**Hand-over after customer visit: self-propelled pallet stretch wrapper**

The customer runs several dispatch halls. His pallets are too varied and too unsteady for a turntable, so he wants a battery vehicle that drives itself round the standing pallet and wraps it in film. One person then walks it to the next pallet.

**Loads and film**
- Euro pallets, 1,200 × 800 mm, and larger; loads up to 2.0 m high. The film's lower edge must start within 100 mm of the floor.
- Rolls 500 mm wide, 250 mm across, 76 mm core, up to 20 kg. Film pull adjustable up to 150 N.

**Site**
- Dry halls with level concrete floors. Wrapping speed up to 1.2 m/s.
- Free lane beside the load: 1.5 m. Doors: 2.8 m high.
- A stacker lifts the machine from the side. Its forks are 140 × 45 mm at 253 mm centres, and its limit is 450 kg.

**Power**
- 24 V, no more than 1.2 kW in steady work, two hours of running per charge. It recharges overnight from a 100 to 240 V socket.

**Safety**
- If it meets a person or a truck at wrapping speed, it must stand still before it pushes hard.
- The descending film unit must not crush a foot.
- If the lifting gear breaks, the film unit may drop 100 mm at most.
- One stop button, within reach of a standing person, halts every powered movement.

**Business**
- 150 machines a year, middle price range.
- We are a sheet-metal and welding shop with a small machine shop. There is no money for moulds or press tools, and our press brake cannot fold long, deep channels.

## Design

## What the brief asks in newtons

I calculate with 425 kg: about 405 summed over the pieces, 27 of them ballast, and a 20 kg roll. The specification's nominal mass is 405 kg, without the roll.

- **Driving:** rolling at 2.5 % takes 425 × 9.81 × 0.025 = 104 N. With 150 N of film pull that makes 254 N.
- **Lifting:** carriage and trolley are about 44 kg. With the roll, 64 × 9.81 = 630 N.
- **Mast foot:** the film pulls at 1.99 m, which is 1.64 m above the deck. With the overhung carriage, 150 × 1.64 + 630 × 0.26 = 410 Nm.

## Main choices

| Question | Taken | Rejected, and why |
|---|---|---|
| Following the load | sprung feeler arm that turns the front wheels | steering motor with distance sensors: one more drive, and it must see clear film, black cartons and gaps |
| Traction | one transaxle with differential | a motor per wheel: two controllers and two brakes, only to run a curve |
| Mast | fixed, one stage | telescopic: the door allows 2.8 m, so a second stage buys nothing |
| Lift | closed roller chain | screw: 83 mm/s at 5 mm lead is 1,000 rpm, and a 20 mm screw 1.9 m long whips near 600. Strap: 1.68 m of 2 mm strap grows a 40 mm drum to 77, so speed per turn nearly doubles |
| Film pull | braked roller | powered stretching: another motor on the carriage |

## Steering by touch

The load stands on the machine's right. The feeler wheel, 320 × 110, runs along it on an 800 mm arm fixed to the kingpin. A tension spring turns the steering toward the load: 7.7 N/mm × 48 mm × 65 mm lever = 24 Nm at right lock, rising to 58 Nm straight ahead. The feeler's own swing at a corner takes an estimated 14 Nm.

The arm pad has a third hole, which gives 880 mm of reach for smaller loads. The wheel's height sets in 25 mm steps over 150 mm.

The kingpin runs in two 6206 bearings, 150 mm over their outer faces. It is hollow, so the tiller's leads pass through it. Its lever has an eccentric hub; an analogue sensor reads the gap, and the control counts corners from that.

The price is a lively steering. Let go from straight ahead, the spring delivers about 43 Nm × 0.79 rad = 34 J, and more from left lock. A 50 × 50 rubber buffer on a solid bar catches the arm. It does not protect whoever lets go of the tiller: lowering that must first slacken the spring.

## Driving and stopping

The transaxle gives 22 Nm at each 320 mm wheel: 2 × 22 / 0.16 = 275 N against 254. Peak is 500 N for starting. Top speed is 81 rpm, or 1.36 m/s.

The brake holds 4 Nm at the motor: 4 × 32 / 0.16 = 800 N, or 1.9 m/s². The bumper is a spring-steel hoop with a contact pad, and it yields 200 mm at about 150 N. From 1.2 m/s the machine needs 1.2² / (2 × 1.9) = 0.38 m. That is too long. From 0.7 m/s it needs 0.13 m, which leaves 0.1 s for relays and brake.

## Mast, lift and catch

The roll's film stands from about 60 to 560 mm above the floor. A stroke of 1,680 takes its top edge to 2,240.

The sprocket's pitch radius is 34.6 mm, so 630 N asks 22 Nm. The worm gearmotor is rated for 900 N at the chain and locks itself. Full stroke takes 1,680 / 83 = 20 s.

The trolley's four large rollers run in two folded channels, 232 mm apart in height. Four eccentric side rollers take out side play. If the chain slackens, a sprung shoe on it lets two pawls swing into notches at 50 mm pitch.

Four M10 bolts hold the mast, in rows 215 mm apart: 410 / 0.215 = 1.9 kN over two bolts.

The carriage hangs behind the rear axle. The two 31 kg batteries therefore sit 480 mm ahead of it.

They are not enough. With a full roll at the top, the other 398 kg have their centre an estimated 0.16 m ahead of the axle and 0.92 m up. They would tip from 9.81 × 0.16 / 0.92 = 1.7 m/s², and the brake would give them 2.0 in reverse. Eight 10 mm plates therefore lie in the nose under two M10 bolts: 27 kg, 0.73 m ahead of the axle. They bring the centre to (398 × 0.16 + 27 × 0.73) / 425 = 0.20 m ahead and 0.89 m up, which stands 9.81 × 0.20 / 0.89 = 2.2 m/s². Brake and rolling resistance together give (800 + 104) / 425 = 2.1, too close to rely on. The controller must therefore hold reverse to 0.5 m/s: to go over, the centre has to rise √(0.20² + 0.89²) − 0.89 = 0.022 m, which takes √(2 × 9.81 × 0.022) = 0.66 m/s.

## Film carriage

The film wraps 226° round an 80 mm rubber-covered roller. An 8 Nm electromagnetic brake gives 8 / 0.04 = 200 N. A friction washer under the roll's hub keeps the film tight ahead of the roller.

At 150 N and 1.2 m/s the brake takes 180 W on 0.13 m² of fins. In still air, at some 10 W/m²K, continuous running would end 180 / (0.13 × 10) = 138 K above the hall. The pauses it needs have to be worked out, or a fan added.

A loose foot plate covers the underside of the base and of a full roll: it reaches 125 mm out from the spindle. With 78 mm the roll's rim would stand 47 mm out past it, where no switch feels a foot. The plate has 12 mm of travel and opens a switch within 5. The far rim needs most: there the plate tilts, and the switch, which opens at 1 mm, sits 255 mm from the pivot against the rim's 548. That makes 2.2 mm. Held up at its rim, the 3 mm plate sags an estimated 0.6 at the switch, which asks 0.6 × 548 / 255 = 1.3 more, and the rim hangs 0.4 low at rest: 3.9 mm in all. The other 8 pass in 0.1 s at 83 mm/s, and within that the lift must stop. The switches cut only "down", so the carriage can always be raised off a foot.

## Materials and processes for 150 a year

| Pieces | Material | Process and what it asks |
|---|---|---|
| Deck, rails, ballast, brackets, mast, carriage | S235, 3 to 10 mm | laser, fold, weld; threads tapped in the plate, weld nuts or clinch nuts |
| Panels, hood, control box, covers | DC01, 1.5 and 2 mm | laser and fold; clinch nuts where sheet is too thin to tap |
| Kingpin, axle, roller pins | S355 | turned; weldable |
| Hubs, spindle, feeler pin | C45 | turned; not welded |
| Pawls | wear steel 450 HB | laser, reamed |
| Tunnels, feeler arm, roller tubes | S235; idler tubes aluminium 6061-T6 | sawn from stock tube |
| Trolley rollers, roll hub and cap | acetal | turned; no mould |

The mast section is 352 wide and about 336 deep at its foot. That U is too deep for our brake, so the shell is folded from left side and front, and the right side is welded on. The guides are as long, but only 38 deep on 71; a trial fold must show that our brake takes them.

Bought: transaxle, wheels, bearings, gearmotor, chain, film brake, batteries, charger, contact pad, safety relay, gas springs and switches.

## Cables, assembly, service

Traction current runs through an 80 A fuse and a contactor. The looms climb inside the mast; an energy chain feeds the carriage.

Order: weld and coat; transaxle and rear wheels; steering from below; lift drive; mast over it; trolley from the top with its pawls pinned back; head, then chain; carriage, built on a bench; electrics; batteries and ballast; panels, hood, tiller and bumper. The hood opens 60° over the batteries. The chain is tensioned by two screws under the cap.

## Check against the brief

| Target | Verdict |
|---|---|
| Euro pallet and larger | to be tested; the body clears it by an estimated 38 mm |
| 2.0 m load; film from 100 mm | met: 2,240 and about 60 mm |
| Roll 500 × 250, core 76, 20 kg | met; 17 mm to the carriage back |
| Film pull 150 N | the brake gives 200 N. With 15 N ahead of the roller, the film needs a friction of ln(150 / 15) / 3.94 = 0.58 on the rubber; grip to be tested, and brake heat once pauses or fan are settled |
| 1.2 m/s | top speed 1.36. The drive has 275 N against 254, which rests on a guessed rolling resistance; to be tested, as is following the corners at that speed |
| Lane 1.5 m | met along a side: at most 800 + 160 + 408 to the film roll's edge = 1,368; 1,448 with the arm out. The swing at corners is to be tested |
| Door 2.8 m | met, 2,502 over the lifting eye |
| Forks | sizes met: openings 154 × 54 at 253. Balance stays open: the centre, an estimated 0.20 m ahead of the axle, lies behind the rear fork's middle at 0.227 and only 0.04 inside its edge. The tunnels must move to the rear, or weight to the nose, before a lifting test |
| 450 kg | about 425 with a roll and the nose's ballast, estimated without the changes still missing; to be weighed |
| 1.2 kW in steady work | met by estimate: traction 27 A, lift 7 A, the rest 2 A; 36 A × 24 V = 0.86 kW. Starts peak higher |
| Two hours | 100 Ah / 36 A = 2.8 h nominal, but AGM rated over 20 h gives about three quarters at that current: 2.1 h, then flat. Not shown until the mean current is measured; else a larger battery |
| Overnight charge | 100 Ah / 12 A = 8.3 h plus the taper; to be tested |
| Walked by one person | **missed**: the tiller has its drive buttons, but the steering spring pulls at it with 58 Nm straight ahead and throws it when it is let go. A release that slackens the spring before the tiller is down has to be worked out |
| Stands before it pushes | **missed** at 1.2 m/s; estimated to hold up to about 0.7 m/s at the bumper. The feeler's arm reaches out beside it and has no contact switch. Faster laps need a cleared floor, which no hall can promise: safety laser scanners on both sides of the tiller, which would hide part of the view from a single one, must halt the machine before nose or arm touches a person or a truck. Lowering the tiller must mute them, as whoever walks the machine stands in their fields; those for the corners have to be worked out |
| Foot | the plate reaches as far out as a full roll, 125 − 125 = 0 mm uncovered; to be tested, above all at its far rim, where it switches by tilting |
| Drop 100 mm | broken chain: one 50 mm pitch by geometry, to be tested. **Missed** for a stripped gear or key, or torn link screws: the chain can stay taut, and then nothing trips the pawls. An overspeed trip on the trolley must free them from the shoe, which a taut chain holds back, and a spring of their own must swing them in, as the present one presses on the shoe; a drop test sets the trip's speed |
| Stop button | at 1.39 m, cuts both drives; to be tested |
| Middle price range | not shown; bought parts and shop hours have to be priced |

Weak spots:
- With a full roll at the top the machine tips at an estimated 12.6°. Full film pull up there needs a test, and so does braking in reverse: 2.1 m/s² against 2.2 leaves next to no margin, and only the cap on reverse speed keeps the machine from going over. Sideways, 38° of lock at 1.2 m/s asks 1.2² / 0.785 = 1.8 m/s²; what the narrow front track stands has to be worked out.
- The brushes in the mast's slots stop a stray finger, but are no fixed guard. A cover band that travels with the trolley and rolls up at both ends must close them; whether its reels fit above the raised trolley is to be checked.
- At its lowest setting the feeler pin sees an estimated 273 MPa when the arm hits its buffer. Normalised C45 yields at 305, so the pin must be ordered quenched and tempered, at 430.
- The carriage passes the rear cover's screw heads by under 6 mm before play and sag. The rollers' 1 mm of play takes 2.2 of that at the foot; the sag is still to be calculated.
- Some control plugs of equal pole count are not coded; they must be.
- Loads of 600 × 600 do not fit inside the machine's path.

Of the changes called for above, the model that follows still lacks six that protect people: the steering spring's release, the scanners, the overspeed trip, the slots' cover band, the cap on reverse speed and the balance on the forks. No machine can be released before they are built and tested.

design.py (build123d, millimetres) builds the pieces and their assembly, and ends with product, the parts list, where each made piece names the folder of its shop programs. Its other words: bodies: what moves as one, the first standing still; joins: how the copies of a body hold; joints: a tree, each at 0 in the pose drawn; stops: copies that meet at the end of a range; loops: pins that close a linkage; couples: gears, screws, belts and cables; followers: pushed along until they touch; rolls: how it runs on the floor; springs: their two ends; cables: drawn only; order: each copy with the way it comes from, and how far; show: about six seconds of the product at work; along: threaded on before the wire is fixed; bends: pressed aside as the other moves; carries: the load of its use; yearly: how many are made in a year; spec: the ratings, loads, sizes and flows of such a product; drives: what moves each axis; tools: tool points with their payload. Part 1 of 6:

FILE: design.py
"""Self-propelled pallet stretch wrapper, 24 V. x to the rear, y to its right, z up; the origin lies on the floor under the rear axle."""
import functools
import math

from build123d import *


# ---------------------------------------------------------------- sizes: sheet, plate and screws
THIN, PANEL_T, LUG_T, WEB_T, PLATE_T, HEAVY_T, BASE_T, THICK_T = 1.5, 2, 3, 4, 5, 6, 8, 10
CLEAR = {3: 3.4, 4: 4.5, 5: 5.5, 6: 6.6, 8: 9, 10: 11, 12: 13.5}  # clearance holes, ISO 273
PITCH = {3: 0.5, 4: 0.7, 5: 0.8, 6: 1, 8: 1.25, 10: 1.5, 12: 1.75}
CLINCH = {3: (4.2, 6.3, 1.5), 4: (5.4, 7.9, 2), 5: (6.4, 8.7, 2), 6: (8.75, 11, 4)}  # self-clinching nuts: hole, body, height
WELD_NUT_HOLE = 12.5  # takes the collar of a weld nut DIN 929 M10
DEVICE_HOLE = 22.5  # IEC 60947-5-1 panel devices
WIDE_WASHER = (6.4, 18, 1.6)  # ISO 7093 M6
SIDES = (-1, 1)
X, Y, Z = Vector(1, 0, 0), Vector(0, 1, 0), Vector(0, 0, 1)

# ---------------------------------------------------------------- sizes: body
BODY_Y, CREASE_X, NOSE_X, NOSE_Y = 384, -680, -854, 185
ROOF_FRONT_Z, ROOF_TOP_X, ROOF_TOP_Y, TOP_Z = 535, -246, 298, 797
TAIL_TOP, TAIL_FOOT, TAIL_DECK_Z = (144, 758), (86, 376), 770
SILL = [(CREASE_X, 264), (-277, 219)]
NOSE_TOP_Z, NOSE_FOOT = 512, (-822, 282)
HOOD_GAP, HOOD_SKIRT, HOOD_CORNER_X, HOOD_FOOT_X = 3, 63, -213, -224
NOTCH_X, NOTCH_Y = -438, 180
HINGE_X, HINGE_Y, HINGE_R, HOOD_OPEN = -200, 245, 4.5, 60
FORK_X, FORK_Z, TUNNEL = (-480, -227), 311, (160, 60, 3)
GRIP_Y, GRIP_DEPTH = 112, 18
NOSE_SCREW_Z, NOSE_SCREW_IN, NOSE_FLANGE = (471, 298), 20, 36
PANEL_SCREWS = [(-113, 395), (-113, 426)]
LIP_X, LIP_H, LIP_SCREW = (-150, 135), 26, (-48, 797)
LAMP_AT, LAMP_PITCH = (-132, 755), 38
INLET_AT, INLET_HOLE, INLET_PITCH = (-290, 680), (28, 33), 40  # IEC 60320 C14 with fuse drawer, above the parked roll
EARTH_WALL, EARTH_DECK, STUD_HOLE = (-345, INLET_AT[1]), (-170, -345), 5

# ---------------------------------------------------------------- sizes: mast
HEIGHT, MAST_T, MAST_Y, MAST_REAR_X = 2457, 3, 176, 145
DECK_Z = 346
FOOT_Z = DECK_Z + BASE_T
MAST_TOP_Z, MAST_TOP_X, MAST_LEAN = 2424, -54, 3.8
BAND_T, BAND_W = 20, 22
COVER_X, COVER_LIP, COVER_Z = 181, 13, (FOOT_Z + 2, MAST_TOP_Z - 2)
COVER_RIB, COVER_RIB_Y, COVER_RIB_Z = (15, 30, 2), 85, (420, 2360)
ACCESS_Z, ACCESS_Y, ACCESS_IN = (785, 1185), 128, 12
POCKET_Y, POCKET_TOP, POCKET_FOOT = 110, (-213, 1101), (-190, 848)
CHEVRONS, CHEVRON_TOP, CHEVRON_PITCH = 5, 26, 45
BOX_X, BOX_Y, BOX_Z, BOX_TIPS = -206, -56, (1312, 1782), (1238, 1874)
DOOR_Z, DOOR_REAR_X, DOOR_HINGE_Y, DOOR_HINGE_Z, GASKET_T = (1337, 1761), 61, -128, (1399, 1701), 2.5
DOOR_Y = -MAST_Y - 0.8 * GASKET_T - THIN  # the gasket is squeezed by a fifth
OPENING_X, OPENING_Z, BOX_WALL_X = 42, (1343, 1755), 10
WINDOW_X, WINDOW_Z = (-183, 33), (1360, 1740)
PLATE_SCREWS = [(x, z) for x in (-158, 15) for z in (1352, 1746)]
KNUCKLE_R, DOOR_OPEN = 3.2, 180
DOOR_SCREWS = [(52, z) for z in (1348, 1750)]
STOP_AT, RESET_AT, KEY_AT = (-43, 1386), (-34, 1722), (-140, 1789)
LCD_AT, LCD_WINDOW = (-18, 1665), (76, 26)
SOUNDER_SIZE, SOUNDER_HOLES, SOUNDER_Y = (92, 88), (80, 76), -125
EYE_X = 80


def between(a, b, u):
    """The second coordinate at u on the straight line through a and b."""
    return a[1] + (u - a[0]) * (b[1] - a[1]) / (b[0] - a[0])


def roof(x):
    return between((NOSE_X, ROOF_FRONT_Z), (ROOF_TOP_X, TOP_Z), x)


def waist(x):
    """Height of the crease that runs from the hood's front corner to the tail."""
    return between((CREASE_X, roof(CREASE_X)), TAIL_TOP, x)


def shoulder(x, z):
    """Half width of the body above the waist."""
    return BODY_Y - (z - waist(x)) * (BODY_Y - ROOF_TOP_Y) / (TOP_Z - waist(ROOF_TOP_X))


def cheek(x):
    """Half width of the body ahead of the crease."""
    return between((NOSE_X, NOSE_Y), (CREASE_X, BODY_Y), x)


def nose(z):
    return between((NOSE_TOP_Z, NOSE_X + PANEL_T), NOSE_FOOT[::-1], z)


def tail(z):
    return between(TAIL_FOOT[::-1], TAIL_TOP[::-1], z)


def rear_deck(x):
    return between((HINGE_X, TOP_Z), (tail(TAIL_DECK_Z), TAIL_DECK_Z), x)


def mast_front(z):
    return MAST_TOP_X - (MAST_TOP_Z - z) * math.tan(math.radians(MAST_LEAN))


def polar(r, angle):
    return r * math.cos(math.radians(angle)), r * math.sin(math.radians(angle))


FRONT_OUT = Vector(-1, 0, math.tan(math.radians(MAST_LEAN))).normalized()
NOSE_OUT = Vector(-1, 0, nose(1) - nose(0)).normalized()
TAIL_OUT = Vector(1, 0, tail(0) - tail(1)).normalized()
ROOF_OUT = Vector(roof(0) - roof(1), 0, 1).normalized()
REAR_DECK_OUT = Vector(rear_deck(0) - rear_deck(1), 0, 1).normalized()
SHOULDER_OUT = Vector(shoulder(0, 0) - shoulder(1, 0), -1, shoulder(0, 0) - shoulder(0, 1)).normalized()
NOSE_SCREWS = [Vector(nose(z), s * (cheek(nose(z)) - NOSE_SCREW_IN), z) for s in SIDES for z in NOSE_SCREW_Z]
ACCESS = Plane((mast_front(ACCESS_Z[0]), 0, ACCESS_Z[0]), x_dir=-Y, z_dir=FRONT_OUT)
ACCESS_SCREWS = [Vector(mast_front(z), s * (ACCESS_Y - ACCESS_IN), z) for s in SIDES for z in (ACCESS_Z[0] + ACCESS_IN, ACCESS_Z[1] - ACCESS_IN)]
HINGE_REACH, HINGE_PITCH = 18, 30
HOOD_HINGE_SCREWS = [Vector(HINGE_X - HINGE_REACH, s * HINGE_Y + k * HINGE_PITCH / 2, TOP_Z) for s in SIDES for k in SIDES]
HINGE_TILT = math.degrees(math.atan(rear_deck(0) - rear_deck(1)))
HINGE_AT = Vector(HINGE_X, 0, TOP_Z + HINGE_R)
DECK_HINGE_SCREWS = [HINGE_AT + Y * p.Y - REAR_DECK_OUT * HINGE_R + Y.cross(REAR_DECK_OUT) * HINGE_REACH for p in HOOD_HINGE_SCREWS]
DOOR_HINGE_SCREWS = [Vector(BOX_X, DOOR_HINGE_Y + s * 11, z + k * 15) for s in SIDES for z in DOOR_HINGE_Z for k in SIDES]
LAMP = Plane((LAMP_AT[0], -shoulder(*LAMP_AT), LAMP_AT[1]), x_dir=SHOULDER_OUT.cross(Z), z_dir=SHOULDER_OUT)
LAMP_SCREWS = [LAMP.from_local_coords((s * LAMP_PITCH / 2, 0, 0)) for s in SIDES]
INLET = Plane((tail(INLET_AT[1]), *INLET_AT), x_dir=Y, z_dir=TAIL_OUT)
INLET_SCREWS = [INLET.from_local_coords((s * INLET_PITCH / 2, 0, 0)) for s in SIDES]
BOX_FOOT = Vector(mast_front(BOX_TIPS[0]) - 1.2, 0, BOX_TIPS[0])
BOX_PEAK = Vector(mast_front(BOX_TIPS[1]) - 1.2, 0, BOX_TIPS[1])
SOUNDER = Plane((BOX_FOOT + Vector(BOX_X, 0, BOX_Z[0])) / 2 + Y * SOUNDER_Y, x_dir=Y, z_dir=Y.cross(BOX_FOOT - Vector(BOX_X, 0, BOX_Z[0])))
SOUNDER_SCREWS = [SOUNDER.from_local_coords((i * SOUNDER_HOLES[0] / 2, k * SOUNDER_HOLES[1] / 2, 0)) for i in SIDES for k in SIDES]


def seat(point, way, x_dir=None):
    """A place whose z runs along way."""
    return Plane(Vector(point), x_dir=x_dir, z_dir=Vector(way)).location


def placed(place, point):
    return (place * Pos(Vector(point))).position


def beside(path, distance):
    """A polyline (x, z) moved to its left, with mitred corners."""
    lefts = [Vector(a[1] - b[1], b[0] - a[0]).normalized() for a, b in zip(path, path[1:])]
    return [tuple(Vector(p) + (a + b) * (distance / (1 + a.dot(b))))[:2] for p, a, b in zip(path, lefts[:1] + lefts, lefts + lefts[-1:])]


def swung(point, centre, angle):
    """A point (x, z) turned about a centre, the top going forward."""
    return tuple(Vector(centre) + (Vector(point) - Vector(centre)).rotate(Axis.Z, angle))[:2]


# ---------------------------------------------------------------- sizes: chassis and traction
DECK_UNDER, DECK_Y = DECK_Z - PLATE_T, 378
RAIL_Y, RAIL_X, RAIL_Z, SADDLE_Z, SADDLE_X, CROSS_Z = 250, (-695, 140), 245, 200, 62, 300
AXLE_Z, TYRE_W, TRACK, RIM_D = 160, 100, 670, 190
AXLE_BOLTS = [(x, s * 212) for x in (-42, 42) for s in SIDES]
SHAFT_D, HUB_BOLTS, RIM_BOLTS, TREAD_BLOCKS = 25, (6, 80), (8, 118), 36
HUB_Z, HUB_KEY, HUB_KEY_Z = (-50, -16, -4, 12), (8, 7, 32), -30  # along the axle from the tyre's middle; key DIN 6885
HUB_HOLES = [polar(HUB_BOLTS[1] / 2, 30 + 360 * k / HUB_BOLTS[0]) for k in range(HUB_BOLTS[0])]
MOTOR_AXIS = (-125, 190)
BRACKET_X, BRACKET_Y, BRACKET_Z = (-420, -242), 375, 32
BUMPER_X, BUMPER_R, BUMPER_T, BUMPER_Z, BAND_Z = -775, BRACKET_Y - PLATE_T, 27, (35, 141), (58, 118)
HOOP_T, SEAM_IN, SEAM_W = 1.5, 13, 1.5
APRON_Y, BUMPER_LEAD = BUMPER_R - 10, (-470, -325, 88)
BUMPER_SCREWS = [(x, z) for x in (-400, -319) for z in (56, 128)]
BATTERY, BATTERY_X, BATTERY_Y, TIE_REACH = (330, 172, 220), -480, 216, 98  # well forward, against the raised carriage
BATTERY_TOP = DECK_Z + BATTERY[2]
TIE_ROD = 245
TIE_RODS = [(BATTERY_X, s * BATTERY_Y + k * TIE_REACH) for s in SIDES for k in SIDES]
PANEL_LUG = (-585, 358)
BALLAST_PLATES, BALLAST_BOLTS = 8, [(-731, s * 170) for s in SIDES]  # against braking in reverse with a full roll at the top
MAST_BOLTS = [(x, s * 197) for x in (-120, 95) for s in SIDES]
BUFFER_D, BUFFER_H, SENSOR_L, SENSOR_GAP = 30, 30, 35, 2
POST_X, POST_BUFFER, POST_REACH = (-665, -610), (-645, 342), 27
POST_Y = [s * POST_BUFFER[1] - POST_REACH for s in SIDES]
STRUT_FOOT, STRUT_HEAD, STRUT_OFFSET = (-655, 480), (-400, 700), 10
STRUT_PLATE_Y = POST_Y[1] + PLATE_T
STRUT_LENGTH = math.dist(STRUT_FOOT, STRUT_HEAD)
STRUT_STROKE = math.dist(STRUT_FOOT, swung(STRUT_HEAD, (HINGE_X, HINGE_AT.Z), -HOOD_OPEN)) - STRUT_LENGTH
HOOD_BUFFERS = [Vector(POST_BUFFER[0], s * POST_BUFFER[1], roof(POST_BUFFER[0])) - ROOF_OUT * (THIN + BUFFER_H) for s in SIDES]
DECK_GROMMET, MAST_GROMMET, GROMMET_HOLE = (-353, -65), (-85, 500), 50
LEAD_HOLE, SHELF_LEAD = 13, (212, 0)
TERMINAL, PLUG_AT, PLUG_PITCH = (130, 55), (10, 545), 54
PLUG_SCREWS = [Vector(mast_front(PLUG_AT[1]), PLUG_AT[0] + s * PLUG_PITCH / 2, PLUG_AT[1]) for s in SIDES]
UNITS = {"controller": ((-455, -65), (130, 84, 45)), "contactor": ((-272, -82), (64, 46, 70)), "fuse": ((-285, -22), (100, 30, 34)),
         "branch": ((-285, 22), (100, 30, 34)), "charger": ((-35, -292), (210, 120, 70))}  # middle and size of each unit on the deck
UNIT_TERMINALS = {"controller": [(-36, -24), (-36, 24), (0, -24), (0, 24), (32, -24), (32, 24)], "contactor": [(0, -14), (0, 14)], "fuse": [(-25, 0), (25, 0)], "branch": [(-25, 0), (25, 0)],
                  "charger": [(-75, 30), (-75, -30), (72, 0)]}
UNIT_FOOT, UNIT_IN = 4, 7
UNIT_SCREWS = {name: [(x + k * (size[0] / 2 - UNIT_IN), y + j * (size[1] / 2 - UNIT_IN)) for k in SIDES for j in (SIDES if size[1] > 60 else (0,))] for name, ((x, y), size) in UNITS.items()}

# ---------------------------------------------------------------- sizes: steering, in its own frame on the kingpin's axis
KING_X, RIGHT_LOCK, LEFT_LOCK = -613, 45, 50  # a lap takes 20 to 38 degrees of right lock
STEER = Pos(KING_X, 0, 0) * Rot(0, 0, -RIGHT_LOCK)
BEARINGS = {6001: (12, 17.1, 28, 8), 6204: (20, 28.6, 47, 14), 6206: (30, 40.2, 62, 16)}  # bore, inner ring, outside, width
PRESS = 0.02  # bearing housings are N7
HEAD_Z, HEAD_D, HEAD_BORE = (250, 400), 76, 54
KING_D, KING_Z, KING_BORE, KING_FLATS = 36, (140, 428), 13, (28, 22)
LEVER_Z, LEVER_T, LEVER_R, LEVER_W, LEVER_ANGLE = HEAD_Z[1] + 2, THICK_T, 90, 40, 62
KING_SHOULDER, AXLE_SHORT = LEVER_Z - 1, 0.5  # shafts end short of what their nuts and washers clamp
STOP_Z = LEVER_Z + LEVER_T / 2
LEVER = Pos(KING_X, 0, 0) * Rot(0, 0, LEVER_ANGLE)
STOPS = [LEVER * Rot(0, 0, a) * Pos(LEVER_R, s * (LEVER_W / 2 + BUFFER_H), 0) * Rot(0, 0, 90 * s) for s, a in zip(SIDES, (0, RIGHT_LOCK + LEFT_LOCK))]
CAM_R, CAM_RISE, CAM_ANGLE, CAM_SENSOR_ANGLE, CAM_LUG = 44, 4, 218, 168, 14  # the lever's hub is eccentric, and its gap gives the steering angle
CAM_SENSOR = LEVER * Rot(0, 0, CAM_SENSOR_ANGLE) * Pos(CAM_R + CAM_RISE, 0, 0)
# the spring turns the steering with 24 Nm at right lock, 30 to 48 Nm on a lap and 58 Nm straight ahead; at full speed the feeler's own swing takes 14 Nm
SPRING_Z, SPRING_D, SPRING_WIRE, SPRING_COILS, SPRING_FREE = 455, 58, 7, 24, 256
POST_R, POST_D, POST_NECK, EYEBOLT_BORE = 75, 16, 12, 18
ANCHOR_X, ANCHOR_Y, EYEBOLT_REACH = -238, 75, 40
SPRING_POST, SPRING_EYE = placed(LEVER, (POST_R, 0, SPRING_Z)), Vector(ANCHOR_X - EYEBOLT_REACH, ANCHOR_Y, SPRING_Z)
SPRING_WAY = (SPRING_EYE - SPRING_POST).normalized()
SPRING_ENDS = (SPRING_POST - SPRING_WAY * (POST_NECK + SPRING_WIRE) / 2, SPRING_EYE - SPRING_WAY * (EYEBOLT_BORE - SPRING_WIRE - 0.6) / 2)  # the hooks' crowns, behind the post and inside the eye
SPRING_FITTED = (SPRING_ENDS[1] - SPRING_ENDS[0]).length
FRONT_R, FRONT_W, FRONT_TRACK, FRONT_AXLE_D = 100, 50, 160, 26
FORK_Y, FORK_TOP, PAD_Z = KING_D / 2 + PLATE_T, 176, 204
PIVOT, PIVOT_D, BOSS_D, BUSH_D, TILLER_SWING = (-262, 92), 12, 22, 14, 42
TILLER_FLAG, TILLER_HEEL, TILLER_SENSOR, STOP_BAR_D = [(-244, 169), (-230, 144)], [(-215, 99), (-196, 91)], (-245, 157), 16
STOP_BAR = swung([sum(c) / 2 for c in zip(*beside(TILLER_HEEL, STOP_BAR_D / 2))], PIVOT, TILLER_SWING)  # the lowered tiller's heel lies on it
TILLER = [(-252, 56), (-344, 273), (-357, 535), (-250, 793), (58, 1035)]
TILLER_DEPTH, TILLER_Y, TILLER_R, TILLER_NOSE, HANDLE_RISE, TILLER_VENT = 35, 43, 40, 10, 6, (-297, 168)
TILLER_IN = TILLER_Y - WEB_T
TILLER_FRONT, TILLER_BACK = beside(TILLER, TILLER_DEPTH / 2), beside(TILLER, -TILLER_DEPTH / 2)
LEG_UP, GRIP_WAY = [Vector(b[0] - a[0], 0, b[1] - a[1]).normalized() for a, b in (TILLER[:2], TILLER[3:])]
LEG_BACK = Y.cross(LEG_UP)
GRIP_ROOT = Vector(TILLER[3][0], 0, TILLER[3][1])
HANDLE_D, HANDLE_WALL, HANDLE_R, HANDLE_LEG, HANDLE_SPAN, BUTTON_AT = 22, 2, 40, 36, (120, 325), 369
TAB_BUFFER, TAB_BUFFER_H, TAB_SQUEEZE, TAB_LENGTH = 18, 40, 7, 38  # the gas spring presses the raised tiller into its buffer
TAB_FOOT = Vector(between(TILLER_BACK[0][::-1], TILLER_BACK[1][::-1], FORK_TOP) + (TAB_BUFFER_H - TAB_SQUEEZE) / LEG_BACK.X, 0, FORK_TOP)
GAS_HEAD, GAS_FOOT, GAS_IN, GAS_OUT = (-194, 59), (-40, 86), 41, 4  # the spring passes centre at 24 degrees, and so holds the tiller up or down
GAS_LENGTH = math.dist(GAS_FOOT, GAS_HEAD)
STUD_D, STUD_L = 10, 13.2
FEELER_ANGLE, FEELER_REACH, FEELER_D, FEELER_W, FEELER_Z, FEELER_HUB = 76, 800, 320, 110, 152, 80
ARM = Pos(KING_X, 0, 0) * Rot(0, 0, FEELER_ANGLE)
ARM_TUBE, ARM_BOLTS, SLEEVE, SLEEVE_Z, CRUSH_D = (50, 25, 2.5), (65, 145), 50, (305, 395), 14
ARM_STEP = ARM_BOLTS[1] - ARM_BOLTS[0]  # as drawn the body clears loads from 800 x 800; with the arm one hole further out, from 700 x 700 and 800 x 600
ARM_Z = PAD_Z + THICK_T + ARM_TUBE[1] / 2
ARM_PATH = [(32, ARM_Z), (530, ARM_Z), (650, ARM_Z + 120), (FEELER_REACH - SLEEVE / 2, ARM_Z + 120)]
ARM_MITRES = (0, 22.5, -22.5, 0)
ARM_BUFFER_D, ARM_BUFFER_H, ARM_BUFFER_STUD, ARM_STOP_R, ARM_STOP_BAR = 50, 50, (10, 28), 377, 50
ARM_BUFFER = ARM * seat((ARM_STOP_R, -ARM_TUBE[0] / 2 - ARM_BUFFER_H, ARM_Z), Y)  # catches the arm when the spring throws the steering to right lock
ARM_STOP_L, ARM_STOP_MITRE = BRACKET_X[0] - ARM_BUFFER.position.X, 90 - FEELER_ANGLE
FEELER_PIN_D, FEELER_TRAVEL, FEELER_STEP, PLUNGER_Z, PLUNGER_PULL = 25, 75, 25, 380, 6
FEELER_PIN_PLAY, INDEX_D, INDEX_DEPTH, INDEX_MOUTH = 0.1, 6.2, 4, 8
INDEX_POINT = INDEX_DEPTH + 0.3 * INDEX_D
INDEX_HOLES = [((FEELER_PIN_D - FEELER_PIN_PLAY) / 2, 0, PLUNGER_Z + z) for z in range(-FEELER_TRAVEL, FEELER_TRAVEL + 1, FEELER_STEP)]

# ---------------------------------------------------------------- sizes: lift; inside the mast
LIFT = 1680
GUIDE_X, GUIDE_Y = (74, MAST_REAR_X), (135, MAST_Y - MAST_T)
HEAD_UNDER = MAST_TOP_Z - BASE_T
RACK_DEPTH, RACK_GAP, RACK_PITCH, RACK_NOTCHES, KEY_HOLE = 10, 30, 50, 35, 7
BRACE_X, BRACE_Y, BRACE_Z = (20, 48), (146, 165), (860, 1300, 1800)
HEAD_SCREWS = [(x, s * 132) for x in (-14, 42) for s in SIDES]
BAND_SCREWS = [(x, s * (MAST_Y - 13)) for x in (0, 105) for s in SIDES]
COVER_SCREWS = [(s * 70, z) for z in (FOOT_Z + 32, MAST_TOP_Z - 32) for s in SIDES]
BEACON_AT, LIFT_BUFFER = (0, -48), (131, 119)
CHAIN_PITCH, TEETH, CHAIN_SPAN, CHAIN_H, CHAIN_W = 12.7, 17, 149.5, 11.8, 17  # ISO 606 08B-1
CHAIN_INNER, CHAIN_PIN, CHAIN_PLATE = 11.4, 4.45, 1.6
CHAIN_R = CHAIN_PITCH / 2 / math.sin(math.pi / TEETH)
LIFT_PER_DEGREE = TEETH * CHAIN_PITCH / 360
CHAIN_X, CHAIN_Z = 40, (430, 430 + CHAIN_SPAN * CHAIN_PITCH)
GEAR_Y, GEAR_PCD, GEAR_SPIGOT, GEAR_SHAFT = -25, 75, 60, 18  # worm gear size 040
GEAR_SCREWS = [(CHAIN_X + u, CHAIN_Z[0] + v) for u, v in (polar(GEAR_PCD / 2, 45 + 90 * k) for k in range(4))]
DRIVE_SCREWS = [(CHAIN_X + s * 64, y) for s in SIDES for y in (8, 32)]
YOKE, YOKE_TOP, TENSION_X = (40, 100, 4, 50), 2384, (CHAIN_X - 12, CHAIN_X + 12)
TROLLEY_X, TROLLEY_Y, TROLLEY_Z = (84, 149), 130, (FOOT_Z + BUFFER_H, HEAD_UNDER - BUFFER_H - LIFT)
ROLLER_D, ROLLER_Y, ROLLER_X, ROLLER_Z = 62, 143, sum(GUIDE_X) / 2, (429, 661)
SIDE_D, SIDE_X, SIDE_Z, SIDE_COLLAR, SIDE_LUG_T, SIDE_LUG_W = 26, 104, (380, 710), 13, 12, 32  # eccentric collars set the side play
SIDE_Y = GUIDE_Y[1] - WEB_T - SIDE_D / 2 - 0.3
WING_Y, WING_Z, CARRIAGE_X = (179, 194), (560, 690), 190
WING_SCREWS = [(s * sum(WING_Y) / 2, z) for s in SIDES for z in (576, 674)]
LINK_ROLLERS, LINK_L, LINK_W, LINK_HOLES, LINK_RISE = (6, 7), 23.2, 36.4, 25.4, 8.9  # attachment K2 for 08B-1, DIN 8187-2
LINK_PINS = [(CHAIN_X + CHAIN_R, CHAIN_Z[0] + k * CHAIN_PITCH) for k in LINK_ROLLERS]
LINK_X, LINK_Z, CHAIN_ARM = CHAIN_X + CHAIN_R + LINK_RISE, sum(z for _, z in LINK_PINS) / 2, (40, 25)
LINK_SCREWS = [(LINK_X, s * LINK_HOLES / 2, z) for s in SIDES for _, z in LINK_PINS]
PAWL_AT, PAWL_SHAFT, PAWL_T, PAWL_HUB, PAWL_TIP, PAWL_HEEL = (ROLLER_X, 575), 12, 12, 13, (44, 53), (72, 18)  # tip and heel: reach, angle
PAWL_NOSE, PAWL_SWING, HEEL_D, PAWL_STOP_D, PAWL_HOLD_D = (42, 49.5), 19, 8, 12, 6
HEEL = (PAWL_AT[0] + polar(*PAWL_HEEL)[1], PAWL_AT[1] - polar(*PAWL_HEEL)[0])
PAWL_STOP = swung(HEEL, PAWL_AT, -PAWL_SWING - math.degrees((HEEL_D + PAWL_STOP_D) / 2 / PAWL_HEEL[0]))
PAWL_HOLD = swung(HEEL, PAWL_AT, -math.degrees((HEEL_D + PAWL_HOLD_D) / 2 / PAWL_HEEL[0]))
PAWL_BACK = math.degrees(math.asin((GUIDE_X[1] - WEB_T - ROLLER_X - HEEL_D / 2) / PAWL_HEEL[0])) - PAWL_HEEL[1]  # until the heels meet the guides
PAWL_BORE = 12.5  # the shaft lies loose, so that it cannot seize in years of standing still
PAWL_PLAY = 0.8  # between each pawl and the welded trolley
PAWL_Y = [0] + [s * (TROLLEY_Y + PAWL_PLAY + PAWL_T / 2) for s in SIDES]
SHOE_Z, PAWL_SPRING, PAWL_SPRING_X = 540, (17, 1.4, 7, 58), (112, TROLLEY_X[1])  # outside, wire, coils, free length
END_SENSOR_Y, END_SENSOR_Z = 124, (412, 2358)
BRUSH_X, BRUSH_T = (MAST_REAR_X + 0.5, COVER_X - 2 * PANEL_T), 1.5
LOOP_Y, LOOP_LOW, CARRIER_Z = 65, 440, (1345, 630)  # the energy chain: its plane, the lowest place of its bend, and its fixed and moving end
CARRIER, CARRIER_PITCH, CARRIER_LUG_X = (30, 17, 16), 30, BRACE_X[1] + HEAVY_T
DUCT, DUCT_Y = (12, 1.5), (110, 200)
DUCT_X, DUCT_Z = TROLLEY_X[1] + DUCT[0] / 2, WING_Z[1] + DUCT[0] / 2
LOOM_Z, LOOM_INSET = (700, 1230), 40

# ---------------------------------------------------------------- sizes: film carriage
BASE_Z, SHELF_Z, SHELF_Y = (40, 48), (578, 584), 170
BACK_Y, BACK_RIB = (-158, 188), 35
SPINDLE, SPINDLE_D, SPINDLE_NECK, SPINDLE_TOP, CORE_D, CAP_Z = (307, -283), 20, 17, 441, 75, 421  # for a core of 76; a roll of 275 passes the wing with 4 to spare
HUB_TOP, HUB_GRIP, HUB_RECESS = 72, 77.5, 31
DRAG_Z, THRUST_T = (62, 69), 1  # the hub's spring between its two washers, under the spindle's shoulder
COLUMN, COLUMN_AT, COLUMN_DRAIN, DRAIN_D = (40, 3), (395, -109), 30, 8
IDLERS, IDLER_D, IDLER_WALL = [(342, -90), (305, -25), (342, 135)], 40, 2  # the first two wrap the film 226 degrees round the brake roller
BRAKE_AT, BRAKE_TUBE, BRAKE_D, HOUSING_D, HOUSING_H, HOUSING_SPIGOT = (380, -25), (70, 3), 80, 104, 20, 60
ROLL_GAP, ROLL_FLANGE, ROLL_FLOAT = 4, 4, 1  # each roller stands on its lower bearing, and the upper one floats, on the idlers against a wave washer
ROLL_Z = (BASE_Z[1] + ROLL_GAP + ROLL_FLANGE, SHELF_Z[0] - ROLL_GAP - ROLL_FLANGE - ROLL_FLOAT)
ROLL_LENGTH = ROLL_Z[1] - ROLL_Z[0]
JOURNAL_Z, BRAKE_SHAFT, BRAKE_KEY, BRAKE_KEY_Z = SHELF_Z[1] + 2 - ROLL_Z[1], 15, (5, 5, 25), 58
BRAKE_SCREWS = [polar(45, 45 + 90 * k) for k in range(4)]
HAT, HAT_Y = [(325, SHELF_Z[1] + 1), (325, 762), (409, 762), (437, 662), (437, 590)], (-135, 165)
HAT_SCREW_Z, HAT_SCREW_X, LID_SCREW_Y = 604, 380, (-66, 110)
VENTS, VENT_W, VENT_PITCH, VENT_Y = 5, 5, 14, [(-115, -45), (-5, 65)]
PHOTOCELL_AT, JUNCTION_AT, JUNCTION_PITCH = (268, 150, 618), (250, 60), 70
FOOT_PLATE_Z, BASE_LOBE, FOOT_LOBE = (25, 28), 58, 125  # the foot plate reaches as far out as a full roll
FOOT_HANGERS, FOOT_SWITCHES = [(240, -140), (398, -142), (240, 165), (385, 135)], [(240, -95), (398, 60)]
FOOT_TRAVEL = BASE_Z[0] - FOOT_PLATE_Z[1]
FOOT_PLUNGER, FOOT_BARREL = FOOT_TRAVEL + 0.5, 50

# ---------------------------------------------------------------- sizes: boards
PLATE_Y, STANDOFF, BOARD_T, BOARD_IN = DOOR_Y + THIN, 10, 1.6, 5
KEYPAD_X, KEYPAD_Z, TAIL_SLOT = (-93, 29), (1418, 1700), (-30, 1426)
KEYS = [(x, z, 15) for x in (-74, 12) for z in (1553, 1614)] + [(-31 + u, 1584 + v, 14) for u, v in ((0, 0), (21, 0), (-21, 0), (0, 21), (0, -21))] + [(x, z, 18) for x in (-76, -34, 8) for z in (1440, 1496)]
PANEL_BOARD, PANEL_BOARD_AT = (110, 90), (-30, 1520)
POWER_BOARD, POWER_BOARD_AT = (170, 180), (-85, 1535)
RELAY, RELAY_AT, RELAY_PITCH = (96, 70, 23), (-45, 1690), 84
LCD_SIZE, LCD_HOLES = (98, 60), (93, 55)
POWER_SOCKETS = {"supply": (36, -80), "motor": (-47, -80), "traction": (-75, -17), "contactor": (-75, 15), "bumper": (-75, 31), "lock": (-75, 45),
                 "tiller": (75, -17), "low end": (75, 12), "corner": (75, 25), "carriage": (75, 45), "encoder": (75, 67),
                 "sounder": (-66, 79), "key": (-52, 79), "beacon": (-32, 79), "high end": (-16, 79), "panel": (20, 79), "safety": (42, 79)}
PANEL_SOCKETS = {"power": (-44, -12), "display": (-12, 35), "keypad": (0, -35), "reset": (28, 35)}


def board_holes(size, middle=(0, 0)):
    """At the corners, and on the large board also half way along each side."""
    steps = (-1, 0, 1) if size == POWER_BOARD else SIDES
    return [(middle[0] + i * (size[0] / 2 - BOARD_IN), middle[1] + k * (size[1] / 2 - BOARD_IN)) for i in steps for k in steps if i or k]


LCD_POSTS = [(LCD_AT[0] + i * LCD_HOLES[0] / 2, LCD_AT[1] + k * LCD_HOLES[1] / 2) for i in SIDES for k in SIDES]
DOOR_POSTS = board_holes(PANEL_BOARD, PANEL_BOARD_AT) + LCD_POSTS
BOX_POSTS = board_holes(POWER_BOARD, POWER_BOARD_AT)
RELAY_STUDS = [(RELAY_AT[0], RELAY_AT[1] + s * RELAY_PITCH / 2) for s in SIDES]
PANEL_BOARD_SEAT = seat((PANEL_BOARD_AT[0], PLATE_Y + STANDOFF, PANEL_BOARD_AT[1]), Y, -X)
POWER_BOARD_SEAT = seat((POWER_BOARD_AT[0], BOX_Y - STANDOFF, POWER_BOARD_AT[1]), -Y, X)


# ---------------------------------------------------------------- features that many pieces share
def level(z):
    """Sketch plane (x, y) at height z; it extrudes upward."""
    return Plane.XY.offset(z)


def flank(y):
    """Sketch plane (x, z) at y; it extrudes toward -y."""
    return Plane.XZ.offset(-y)


def wall(x):
    """Sketch plane (y, z) at x; it extrudes toward +x."""
    return Plane.YZ.offset(x)


def at_height(points, z):
    return [(x, y, z) for x, y in points]


def at_flank(points, y):
    return [(x, y, z) for x, z in points]


def outline(corners, plane=Plane.XY):
    """A sketch through corners (u, v), or (u, v, radius) where they are rounded."""
    turn = sum(a[0] * b[1] - a[1] * b[0] for a, b in zip(corners, corners[1:] + corners[:1]))
    with BuildSketch(plane) as sketch:
        Polygon(*[c[:2] for c in corners[::1 if turn > 0 else -1]], align=None)
        for u, v, radius in (c for c in corners if len(c) == 3 and c[2]):
            fillet(sketch.vertices().sort_by_distance((u, v, 0))[0], radius)
    return sketch.sketch


def oblong(u0, u1, v0, v1, radius=0):
    return [(u0, v0, radius), (u1, v0, radius), (u1, v1, radius), (u0, v1, radius)]


def both_sides(half):
    """An outline from its half at positive v."""
    return half + [(c[0], -c[1], *c[2:]) for c in half[::-1]]


def pad(plane, corners, depth, mode=Mode.ADD):
    extrude(outline(corners, plane), amount=depth, dir=plane.z_dir, mode=mode)


def window(plane, corners, depth):
    """A cut-out that reaches depth to each side of the plane."""
    pad(plane.offset(-depth), corners, 2 * depth, Mode.SUBTRACT)


def rods(d, points, way, length, mode=Mode.ADD):
    """Cylinders that start at the points and run along way."""
    with Locations(*[Plane(Vector(p), z_dir=way).location for p in points]):
        Cylinder(d / 2, length, align=(Align.CENTER, Align.CENTER, Align.MIN), mode=mode)


def holes(d, points, way, depth):
    """Holes that enter at the points and run along way."""
    rods(d, [Vector(p) - Vector(way).normalized() * 0.5 for p in points], way, depth + 1, Mode.SUBTRACT)


def block(x0, x1, y0, y1, z0, z1, mode=Mode.ADD):
    with Locations(((x0 + x1) / 2, (y0 + y1) / 2, (z0 + z1) / 2)):
        Box(abs(x1 - x0), abs(y1 - y0), abs(z1 - z0), mode=mode)


def spin(section, mode=Mode.ADD):
    """Revolves a half section (diameter, z[, radius]) about z."""
    revolve(outline([(c[0] / 2, *c[1:]) for c in section], Plane.XZ), Axis.Z, mode=mode)


def blind_thread(d, z, way, depth, mode=Mode.SUBTRACT):
    """A tapped hole on the axis, entered at z along way (1 or -1): the thread, then the tap drill's run-out and point."""
    core, end = round(d - PITCH[d] + 0.01, 1), depth + 3 * PITCH[d]
    spin([(a, z + way * b) for a, b in ((0, 0), (d, 0), (d, depth), (core, depth), (core, end), (0, end + 0.3 * core))], mode)


def fold(facets, t, out, r=None):
    """Sheet metal from the corners of its show face, which looks along out on the first facet.

    Each later facet hangs by its first two corners on an earlier one, with a bend of inner radius r;
    where facets meet otherwise, they stop short and leave a corner seam."""
    r, facets = r or t, [[Vector(p) for p in f] for f in facets]
    sides = lambda f: list(zip(f, f[1:] + f[:1]))
    normal = lambda f: sum((a.cross(b) for a, b in sides(f)), Vector()).normalized()
    same = lambda a, b: (a - b).length < 1e-4
    if normal(facets[0]).dot(Vector(out)) < 0:
        facets[0].reverse()
    for k, f in enumerate(facets[1:], 1):
        if any(same(a, f[0]) and same(b, f[1]) for g in facets[:k] for a, b in sides(g)):
            facets[k] = [f[1], f[0], *f[:1:-1]]
    normals, setback, bends = [normal(f) for f in facets], {}, []
    for k, f in enumerate(facets):
        for i, (b, a) in enumerate(sides(f)):
            for j, m in ((j, m) for j in range(k) for m, (c, d) in enumerate(sides(facets[j])) if same(a, c) and same(b, d)):
                angle, convex = normals[j].get_angle(normals[k]), normals[j].cross(normals[k]).dot(b - a) > 0
                slope = math.tan(math.radians(angle / 2))
                setback[k, i] = setback[j, m] = t * slope + 0.15 if i else (r + t * convex) * slope
                if not i:
                    bends.append((j, m, k, angle, convex))
    flats = []
    for k, f in enumerate(facets):
        lines = [(a + normals[k].cross(b - a).normalized() * setback.get((k, i), 0), (b - a).normalized()) for i, (a, b) in enumerate(sides(f))]
        flats.append([p + u * ((q - p).cross(v).dot(normals[k]) / u.cross(v).dot(normals[k])) for (p, u), (q, v) in zip(lines[-1:] + lines, lines)])
        plane = Plane(f[0], x_dir=lines[0][1], z_dir=-normals[k])
        pad(plane, [tuple(plane.to_local_coords(p))[:2] for p in flats[k]], t)
    for j, m, k, angle, convex in bends:
        (a, b), n = sides(flats[j])[m], normals[j]
        along = (b - a).normalized()
        start, end = max(0, (flats[k][1] - a).dot(along)), min((b - a).length, (flats[k][0] - a).dot(along))
        section = outline(oblong(start, end, -t, 0), Plane(a, x_dir=along, z_dir=along.cross(n)))
        revolve(section, Axis(a - n * (r + t), along) if convex else Axis(a + n * r, -along), angle)


def strip(path, y0, y1):
    """Facets of a strip that runs from y0 to y1 along a path (x, z)."""
    return [[(a[0], y0, a[1]), (a[0], y1, a[1]), (b[0], y1, b[1]), (b[0], y0, b[1])] for a, b in zip(path, path[1:])]


def handed(facets, side):
    return [[(p[0], side * p[1], p[2]) for p in f] for f in facets]


# ---------------------------------------------------------------- body covers
def side_panel(side):
    """Flank with cheek and nose flange ahead, and shoulder, rear deck and mast lip above."""
    split = HOOD_CORNER_X + HOOD_GAP
    seam = lambda x: waist(x) - HOOD_SKIRT - HOOD_GAP
    crease = [(CREASE_X, BODY_Y, SILL[0][1]), (CREASE_X, BODY_Y, seam(CREASE_X))]
    front = [(nose(z), cheek(nose(z)), z) for z in (NOSE_TOP_Z, NOSE_FOOT[1])]
    rear = [(x, BODY_Y, z) for x, z in (TAIL_FOOT, TAIL_TOP)]
    notch = (split, BODY_Y, waist(split))
    x0, x1, inner = HINGE_X + 2, tail(TAIL_DECK_Z), MAST_Y + PANEL_T
    edge = [(x, shoulder(x, rear_deck(x)), rear_deck(x)) for x in (x0, x1)]
    lip = [(x, inner, rear_deck(x)) for x in LIP_X]
    relief = [(x, inner + 4, rear_deck(x)) for x in (x0, *LIP_X, x1)]
    with BuildPart() as part:
        fold(handed([
            [crease[0], (SILL[1][0], BODY_Y, SILL[1][1]), *rear, notch, (HOOD_FOOT_X + HOOD_GAP, BODY_Y, seam(HOOD_FOOT_X + HOOD_GAP)), crease[1]],
            [*crease, *front],
            [*front, *[(x, y - NOSE_FLANGE, z) for x, y, z in front[::-1]]],
            [rear[1], notch, *edge],
            [*edge, relief[3], relief[2], *lip[::-1], relief[1], relief[0]],
            [*lip, *[(x, y, z + LIP_H) for x, y, z in lip[::-1]]],
        ], side), PANEL_T, Y * side)
        w, h = TUNNEL[0] / 2 - TUNNEL[2], TUNNEL[1] / 2 - TUNNEL[2]
        for x in FORK_X:
            window(flank(side * BODY_Y), oblong(x - w, x + w, FORK_Z - h, FORK_Z + h, 4), 4)
        holes(CLEAR[6], [(x, side * BODY_Y, z) for x, z in PANEL_SCREWS], Y * -side, PANEL_T)
        holes(CLEAR[6], [(LIP_SCREW[0], side * inner, LIP_SCREW[1])], Y * -side, PANEL_T)
        holes(CLINCH[5][0], [p for p in NOSE_SCREWS if p.Y * side > 0], -NOSE_OUT, PANEL_T)
        holes(CLINCH[4][0], [p for p in DECK_HINGE_SCREWS if p.Y * side > 0], -REAR_DECK_OUT, PANEL_T)
        if side < 0:
            holes(DEVICE_HOLE, [LAMP.origin], -SHOULDER_OUT, PANEL_T)
            holes(CLINCH[3][0], LAMP_SCREWS, -SHOULDER_OUT, PANEL_T)
    return part.part


def rear_wall(side):
    """Welded into the flank; the left one carries the charger's inlet."""
    plane = Plane((TAIL_FOOT[0], 0, TAIL_FOOT[1]), x_dir=Y, z_dir=TAIL_OUT).offset(-PANEL_T)
    top, inner, outer = (TAIL_DECK_Z - PANEL_T - TAIL_FOOT[1]) / TAIL_OUT.X - 1, MAST_Y + PANEL_T + 4, BODY_Y - PANEL_T
    with BuildPart() as part:
        pad(plane, [(side * y, v) for y, v in ((inner, 3), (outer, 3), (outer, top - 11), (outer - 9, top), (inner, top))], PANEL_T)
        if side < 0:
            window(INLET, oblong(-INLET_HOLE[0] / 2, INLET_HOLE[0] / 2, -INLET_HOLE[1] / 2, INLET_HOLE[1] / 2), 4)
            holes(CLINCH[3][0], INLET_SCREWS, -TAIL_OUT, PANEL_T)
            holes(STUD_HOLE, [(tail(EARTH_WALL[1]), *EARTH_WALL)], -TAIL_OUT, PANEL_T)
    return part.part


def make_left_rear_wall():
    return rear_wall(-1)


def make_right_rear_wall():
    return rear_wall(1)


def make_left_panel():
    return side_panel(-1)


def make_right_panel():
    return side_panel(1)


def make_nose_panel():
    at = lambda y, z: Vector(nose(z), y, z) + NOSE_OUT * PANEL_T
    top, foot, grip = NOSE_TOP_Z, NOSE_FOOT[1], NOSE_TOP_Z - GRIP_DEPTH
    half = [(cheek(nose(foot)) - 2, foot), (cheek(nose(top)) - 2, top), (GRIP_Y, top), (GRIP_Y, grip - 7), (GRIP_Y - 3, grip - 7), (GRIP_Y - 3, grip)]
    root = [at(s * (GRIP_Y - 3), grip) for s in SIDES]
    with BuildPart() as part:
        fold([[at(y, z) for y, z in half] + [at(-y, z) for y, z in half[::-1]], [*root, *[p - NOSE_OUT * 22 for p in root[::-1]]]], PANEL_T, NOSE_OUT)
        holes(CLEAR[5], NOSE_SCREWS, NOSE_OUT, PANEL_T)
    return part.part


def make_hood():
    """Roof with front lip, two cheeks, two shoulders with skirts and two hinge strips; the corner seams are welded and ground."""
    end = HINGE_X - 2
    tip, corner, ridge = (NOSE_X, NOSE_Y, ROOF_FRONT_Z), (CREASE_X, BODY_Y, roof(CREASE_X)), (ROOF_TOP_X, ROOF_TOP_Y, TOP_Z)
    notch = [(ROOF_TOP_X, NOTCH_Y, TOP_Z), (NOTCH_X, NOTCH_Y, roof(NOTCH_X))]
    tip_foot, corner_foot = (NOSE_X, NOSE_Y, NOSE_TOP_Z + HOOD_GAP), (CREASE_X, BODY_Y, waist(CREASE_X) - HOOD_SKIRT)
    heel, crown = (HOOD_CORNER_X, BODY_Y, waist(HOOD_CORNER_X)), (end, shoulder(end, TOP_Z), TOP_Z)
    half = [[tip, corner, corner_foot, tip_foot], [corner, ridge, crown, heel],
            [corner, heel, (HOOD_FOOT_X, BODY_Y, waist(HOOD_FOOT_X) - HOOD_SKIRT), corner_foot], [ridge, notch[0], (end, NOTCH_Y, TOP_Z), crown]]
    across = lambda points: points + handed([points[::-1]], -1)[0]
    with BuildPart() as part:
        fold([across([tip, corner, ridge, *notch]), across([tip]) + across([tip_foot])[::-1], *half, *handed(half, -1)], THIN, Z)
        holes(CLINCH[4][0], HOOD_HINGE_SCREWS, -Z, THIN)
    return part.part


def make_hood_tray():
    """The recess ahead of the mast: a floor and two walls, welded under the roof's notch."""
    z, x0, x1 = roof(NOTCH_X) - 3.5, NOTCH_X - 1, HINGE_X - 2
    under = lambda x: roof(x) - THIN / ROOF_OUT.Z
    ramp = NOTCH_X + 22
    side = [(ramp, NOTCH_Y, z), (x1, NOTCH_Y, z), (x1, NOTCH_Y, TOP_Z - THIN - 0.1), (ROOF_TOP_X + 0.6, NOTCH_Y, TOP_Z - THIN - 0.1), (ramp, NOTCH_Y, under(ramp))]
    floor = both_sides([(x0, NOTCH_Y - 4), (ramp, NOTCH_Y - 4), (ramp, NOTCH_Y), (x1, NOTCH_Y)])
    with BuildPart() as part:
        fold([[(x, y, z) for x, y in floor], side, *handed([side], -1)], THIN, Z)
    return part.part


# ---------------------------------------------------------------- mast covers and control box
def mast_side(y, foot=FOOT_Z + 0.2):
    return [(mast_front(foot), y, foot), (mast_front(MAST_TOP_Z), y, MAST_TOP_Z), (MAST_REAR_X, y, MAST_TOP_Z), (MAST_REAR_X, y, foot)]

def make_mast_shell():
    """Left side and leaning front; the right side is welded on, since the whole U is too deep for the brake"""
    left = mast_side(-MAST_Y)
    with BuildPart() as part:
        fold([left, [*left[:2], *mast_side(MAST_Y - MAST_T)[1::-1]]], MAST_T, -Y, r=4)
        opening = [(mast_front(z), z) for z in OPENING_Z]
        window(flank(-MAST_Y), [(opening[0][0] - 5, OPENING_Z[0]), (OPENING_X, OPENING_Z[0], 3), (OPENING_X, OPENING_Z[1], 3), (opening[1][0] - 5, OPENING_Z[1])], BOX_Y + MAST_Y + 0.2)
        window(ACCESS, oblong(28 - ACCESS_Y, ACCESS_Y - 28, 28, ACCESS_Z[1] - ACCESS_Z[0] - 28, 10), 5)
        holes(CLINCH[5][0], ACCESS_SCREWS, -FRONT_OUT, MAST_T)
        holes(CLINCH[4][0], PLUG_SCREWS, -FRONT_OUT, MAST_T)
        holes(GROMMET_HOLE, [(mast_front(MAST_GROMMET[1]), *MAST_GROMMET)], -FRONT_OUT, MAST_T)
        holes(CLINCH[5][0], [(x, -MAST_Y, z) for x, z in DOOR_SCREWS], Y, MAST_T)
        holes(CLINCH[6][0], [(LIP_SCREW[0], -MAST_Y, LIP_SCREW[1])], Y, MAST_T)
    return part.part


def make_mast_side():
    with BuildPart() as part:
        pad(flank(MAST_Y), [(x, z) for x, _, z in mast_side(MAST_Y, FOOT_Z)], MAST_T)
        holes(CLINCH[6][0], [(LIP_SCREW[0], MAST_Y, LIP_SCREW[1])], -Y, MAST_T)
    return part.part


def make_rear_cover():
    lip = [(COVER_X, MAST_Y, COVER_Z[0]), (COVER_X, MAST_Y, COVER_Z[1]), (COVER_X - COVER_LIP, MAST_Y, COVER_Z[1]), (COVER_X - COVER_LIP, MAST_Y, COVER_Z[0])]
    with BuildPart() as part:
        fold([lip[:2] + handed([lip[1::-1]], -1)[0], lip, *handed([lip], -1)], PANEL_T, X)
        holes(CLEAR[6], [(COVER_X, y, z) for y, z in COVER_SCREWS], -X, PANEL_T)
    return part.part


def make_cover_rib():
    return box_tube(*COVER_RIB, COVER_RIB_Z[1] - COVER_RIB_Z[0])


def make_mast_cap():
    rim = [(x, y, HEIGHT) for x, y, _ in oblong(MAST_TOP_X + 1, MAST_REAR_X, -MAST_Y, MAST_Y)]
    with BuildPart() as part:
        fold([rim, *[[a, b, (*b[:2], MAST_TOP_Z + BAND_T), (*a[:2], MAST_TOP_Z + BAND_T)] for a, b in zip(rim, rim[1:] + rim[:1])]], THIN, Z)
        holes(CLEAR[10], [(EYE_X, 0, HEIGHT)], -Z, THIN)
    return part.part


def make_access_plate():
    with BuildPart() as part:
        pad(ACCESS, oblong(-ACCESS_Y, ACCESS_Y, 0, ACCESS_Z[1] - ACCESS_Z[0], 3), THIN)
        holes(CLEAR[5], ACCESS_SCREWS, FRONT_OUT, THIN)
    return part.part


def make_pocket():
    """Document pocket: chevron slots in its front, slanted ones in its sides."""
    back = lambda z: mast_front(z) + THIN / FRONT_OUT.X
    top, foot = [[(x, s * POCKET_Y, z) for s in SIDES] for x, z in (POCKET_TOP, POCKET_FOOT)]
    heel = [(back(POCKET_FOOT[1]), s * POCKET_Y, POCKET_FOOT[1]) for s in SIDES]
    face = Plane((POCKET_TOP[0], 0, POCKET_TOP[1]), x_dir=-Y, z_dir=Y.cross(Vector(foot[0]) - Vector(top[0])))
    with BuildPart() as part:
        fold([top + foot[::-1], *[[top[k], foot[k], heel[k], (back(POCKET_TOP[1]), top[k][1], POCKET_TOP[1])] for k in (0, 1)], foot + heel[::-1]], THIN, -X)
        for k in range(CHEVRONS):
            apex, span = -CHEVRON_TOP - k * CHEVRON_PITCH, 90 - 7 * k
            drop = apex - 0.46 * span
            window(face, [(0, apex), (span, drop), (span, drop - 5), (0, apex - 11), (-span, drop - 5), (-span, drop)], 3)
            z = POCKET_TOP[1] - 48 - k * (CHEVRON_PITCH - 5)
            x0, x1 = between(POCKET_TOP[::-1], POCKET_FOOT[::-1], z) + 14, back(z) - 12
            window(flank(0), [(x0, z), (x1, z - 0.75 * (x1 - x0)), (x1, z - 0.75 * (x1 - x0) - 6), (x0, z - 6)], POCKET_Y + 1)
    return part.part


def make_control_box():
    """The wall that carries the power board and reaches into the mast, with front and two slopes folded from it."""
    path = [(BOX_FOOT.X, BOX_FOOT.Z), (BOX_X, BOX_Z[0]), (BOX_X, BOX_Z[1]), (BOX_PEAK.X, BOX_PEAK.Z)]
    low, high = OPENING_Z[0] + 1, OPENING_Z[1] - 1
    tongue = [(mast_front(high), high), (BOX_WALL_X, high), (BOX_WALL_X, low), (mast_front(low), low)]
    facets = [[(*a[:1], BOX_Y, a[1]), (*b[:1], BOX_Y, b[1]), (b[0], -MAST_Y, b[1]), (a[0], -MAST_Y, a[1])] for a, b in zip(path, path[1:])]
    with BuildPart() as part:
        fold([[(x, BOX_Y, z) for x, z in path + tongue], *facets], THIN, Y)
        window(wall(BOX_X), oblong(-MAST_Y - 1, DOOR_HINGE_Y + 1, DOOR_Z[0] - 1, DOOR_Z[1] + 1), 3)
        window(wall(BOX_X), oblong(BOX_Y - 14, BOX_Y - 9, 1678, 1758, 2), 3)  # vent slot
        holes(CLINCH[3][0], [p for p in DOOR_HINGE_SCREWS if p.Y > DOOR_HINGE_Y], X, THIN)
        holes(CLINCH[3][0], SOUNDER_SCREWS, -SOUNDER.z_dir, THIN)
        holes(40, [SOUNDER.origin], -SOUNDER.z_dir, THIN)
        holes(CLINCH[3][0], [(x, BOX_Y, z) for x, z in BOX_POSTS], -Y, THIN)
        holes(4, at_flank(RELAY_STUDS, BOX_Y), -Y, THIN)
    return part.part


def make_control_door():
    (z0, z1), y = DOOR_Z, DOOR_Y
    with BuildPart() as part:
        fold([[(BOX_X, y, z0), (BOX_X, y, z1), (DOOR_REAR_X, y, z1), (DOOR_REAR_X, y, z0)],
              [(BOX_X, y, z0), (BOX_X, y, z1), (BOX_X, DOOR_HINGE_Y - 1, z1), (BOX_X, DOOR_HINGE_Y - 1, z0)]], THIN, -Y)
        window(flank(y), oblong(*WINDOW_X, *WINDOW_Z, 8), 3)
        holes(CLEAR[4], [(x, y, z) for x, z in PLATE_SCREWS], Y, THIN)
        holes(CLEAR[5], [(x, y, z) for x, z in DOOR_SCREWS], Y, THIN)
        holes(CLINCH[3][0], [p for p in DOOR_HINGE_SCREWS if p.Y < DOOR_HINGE_Y], X, THIN)
    return part.part
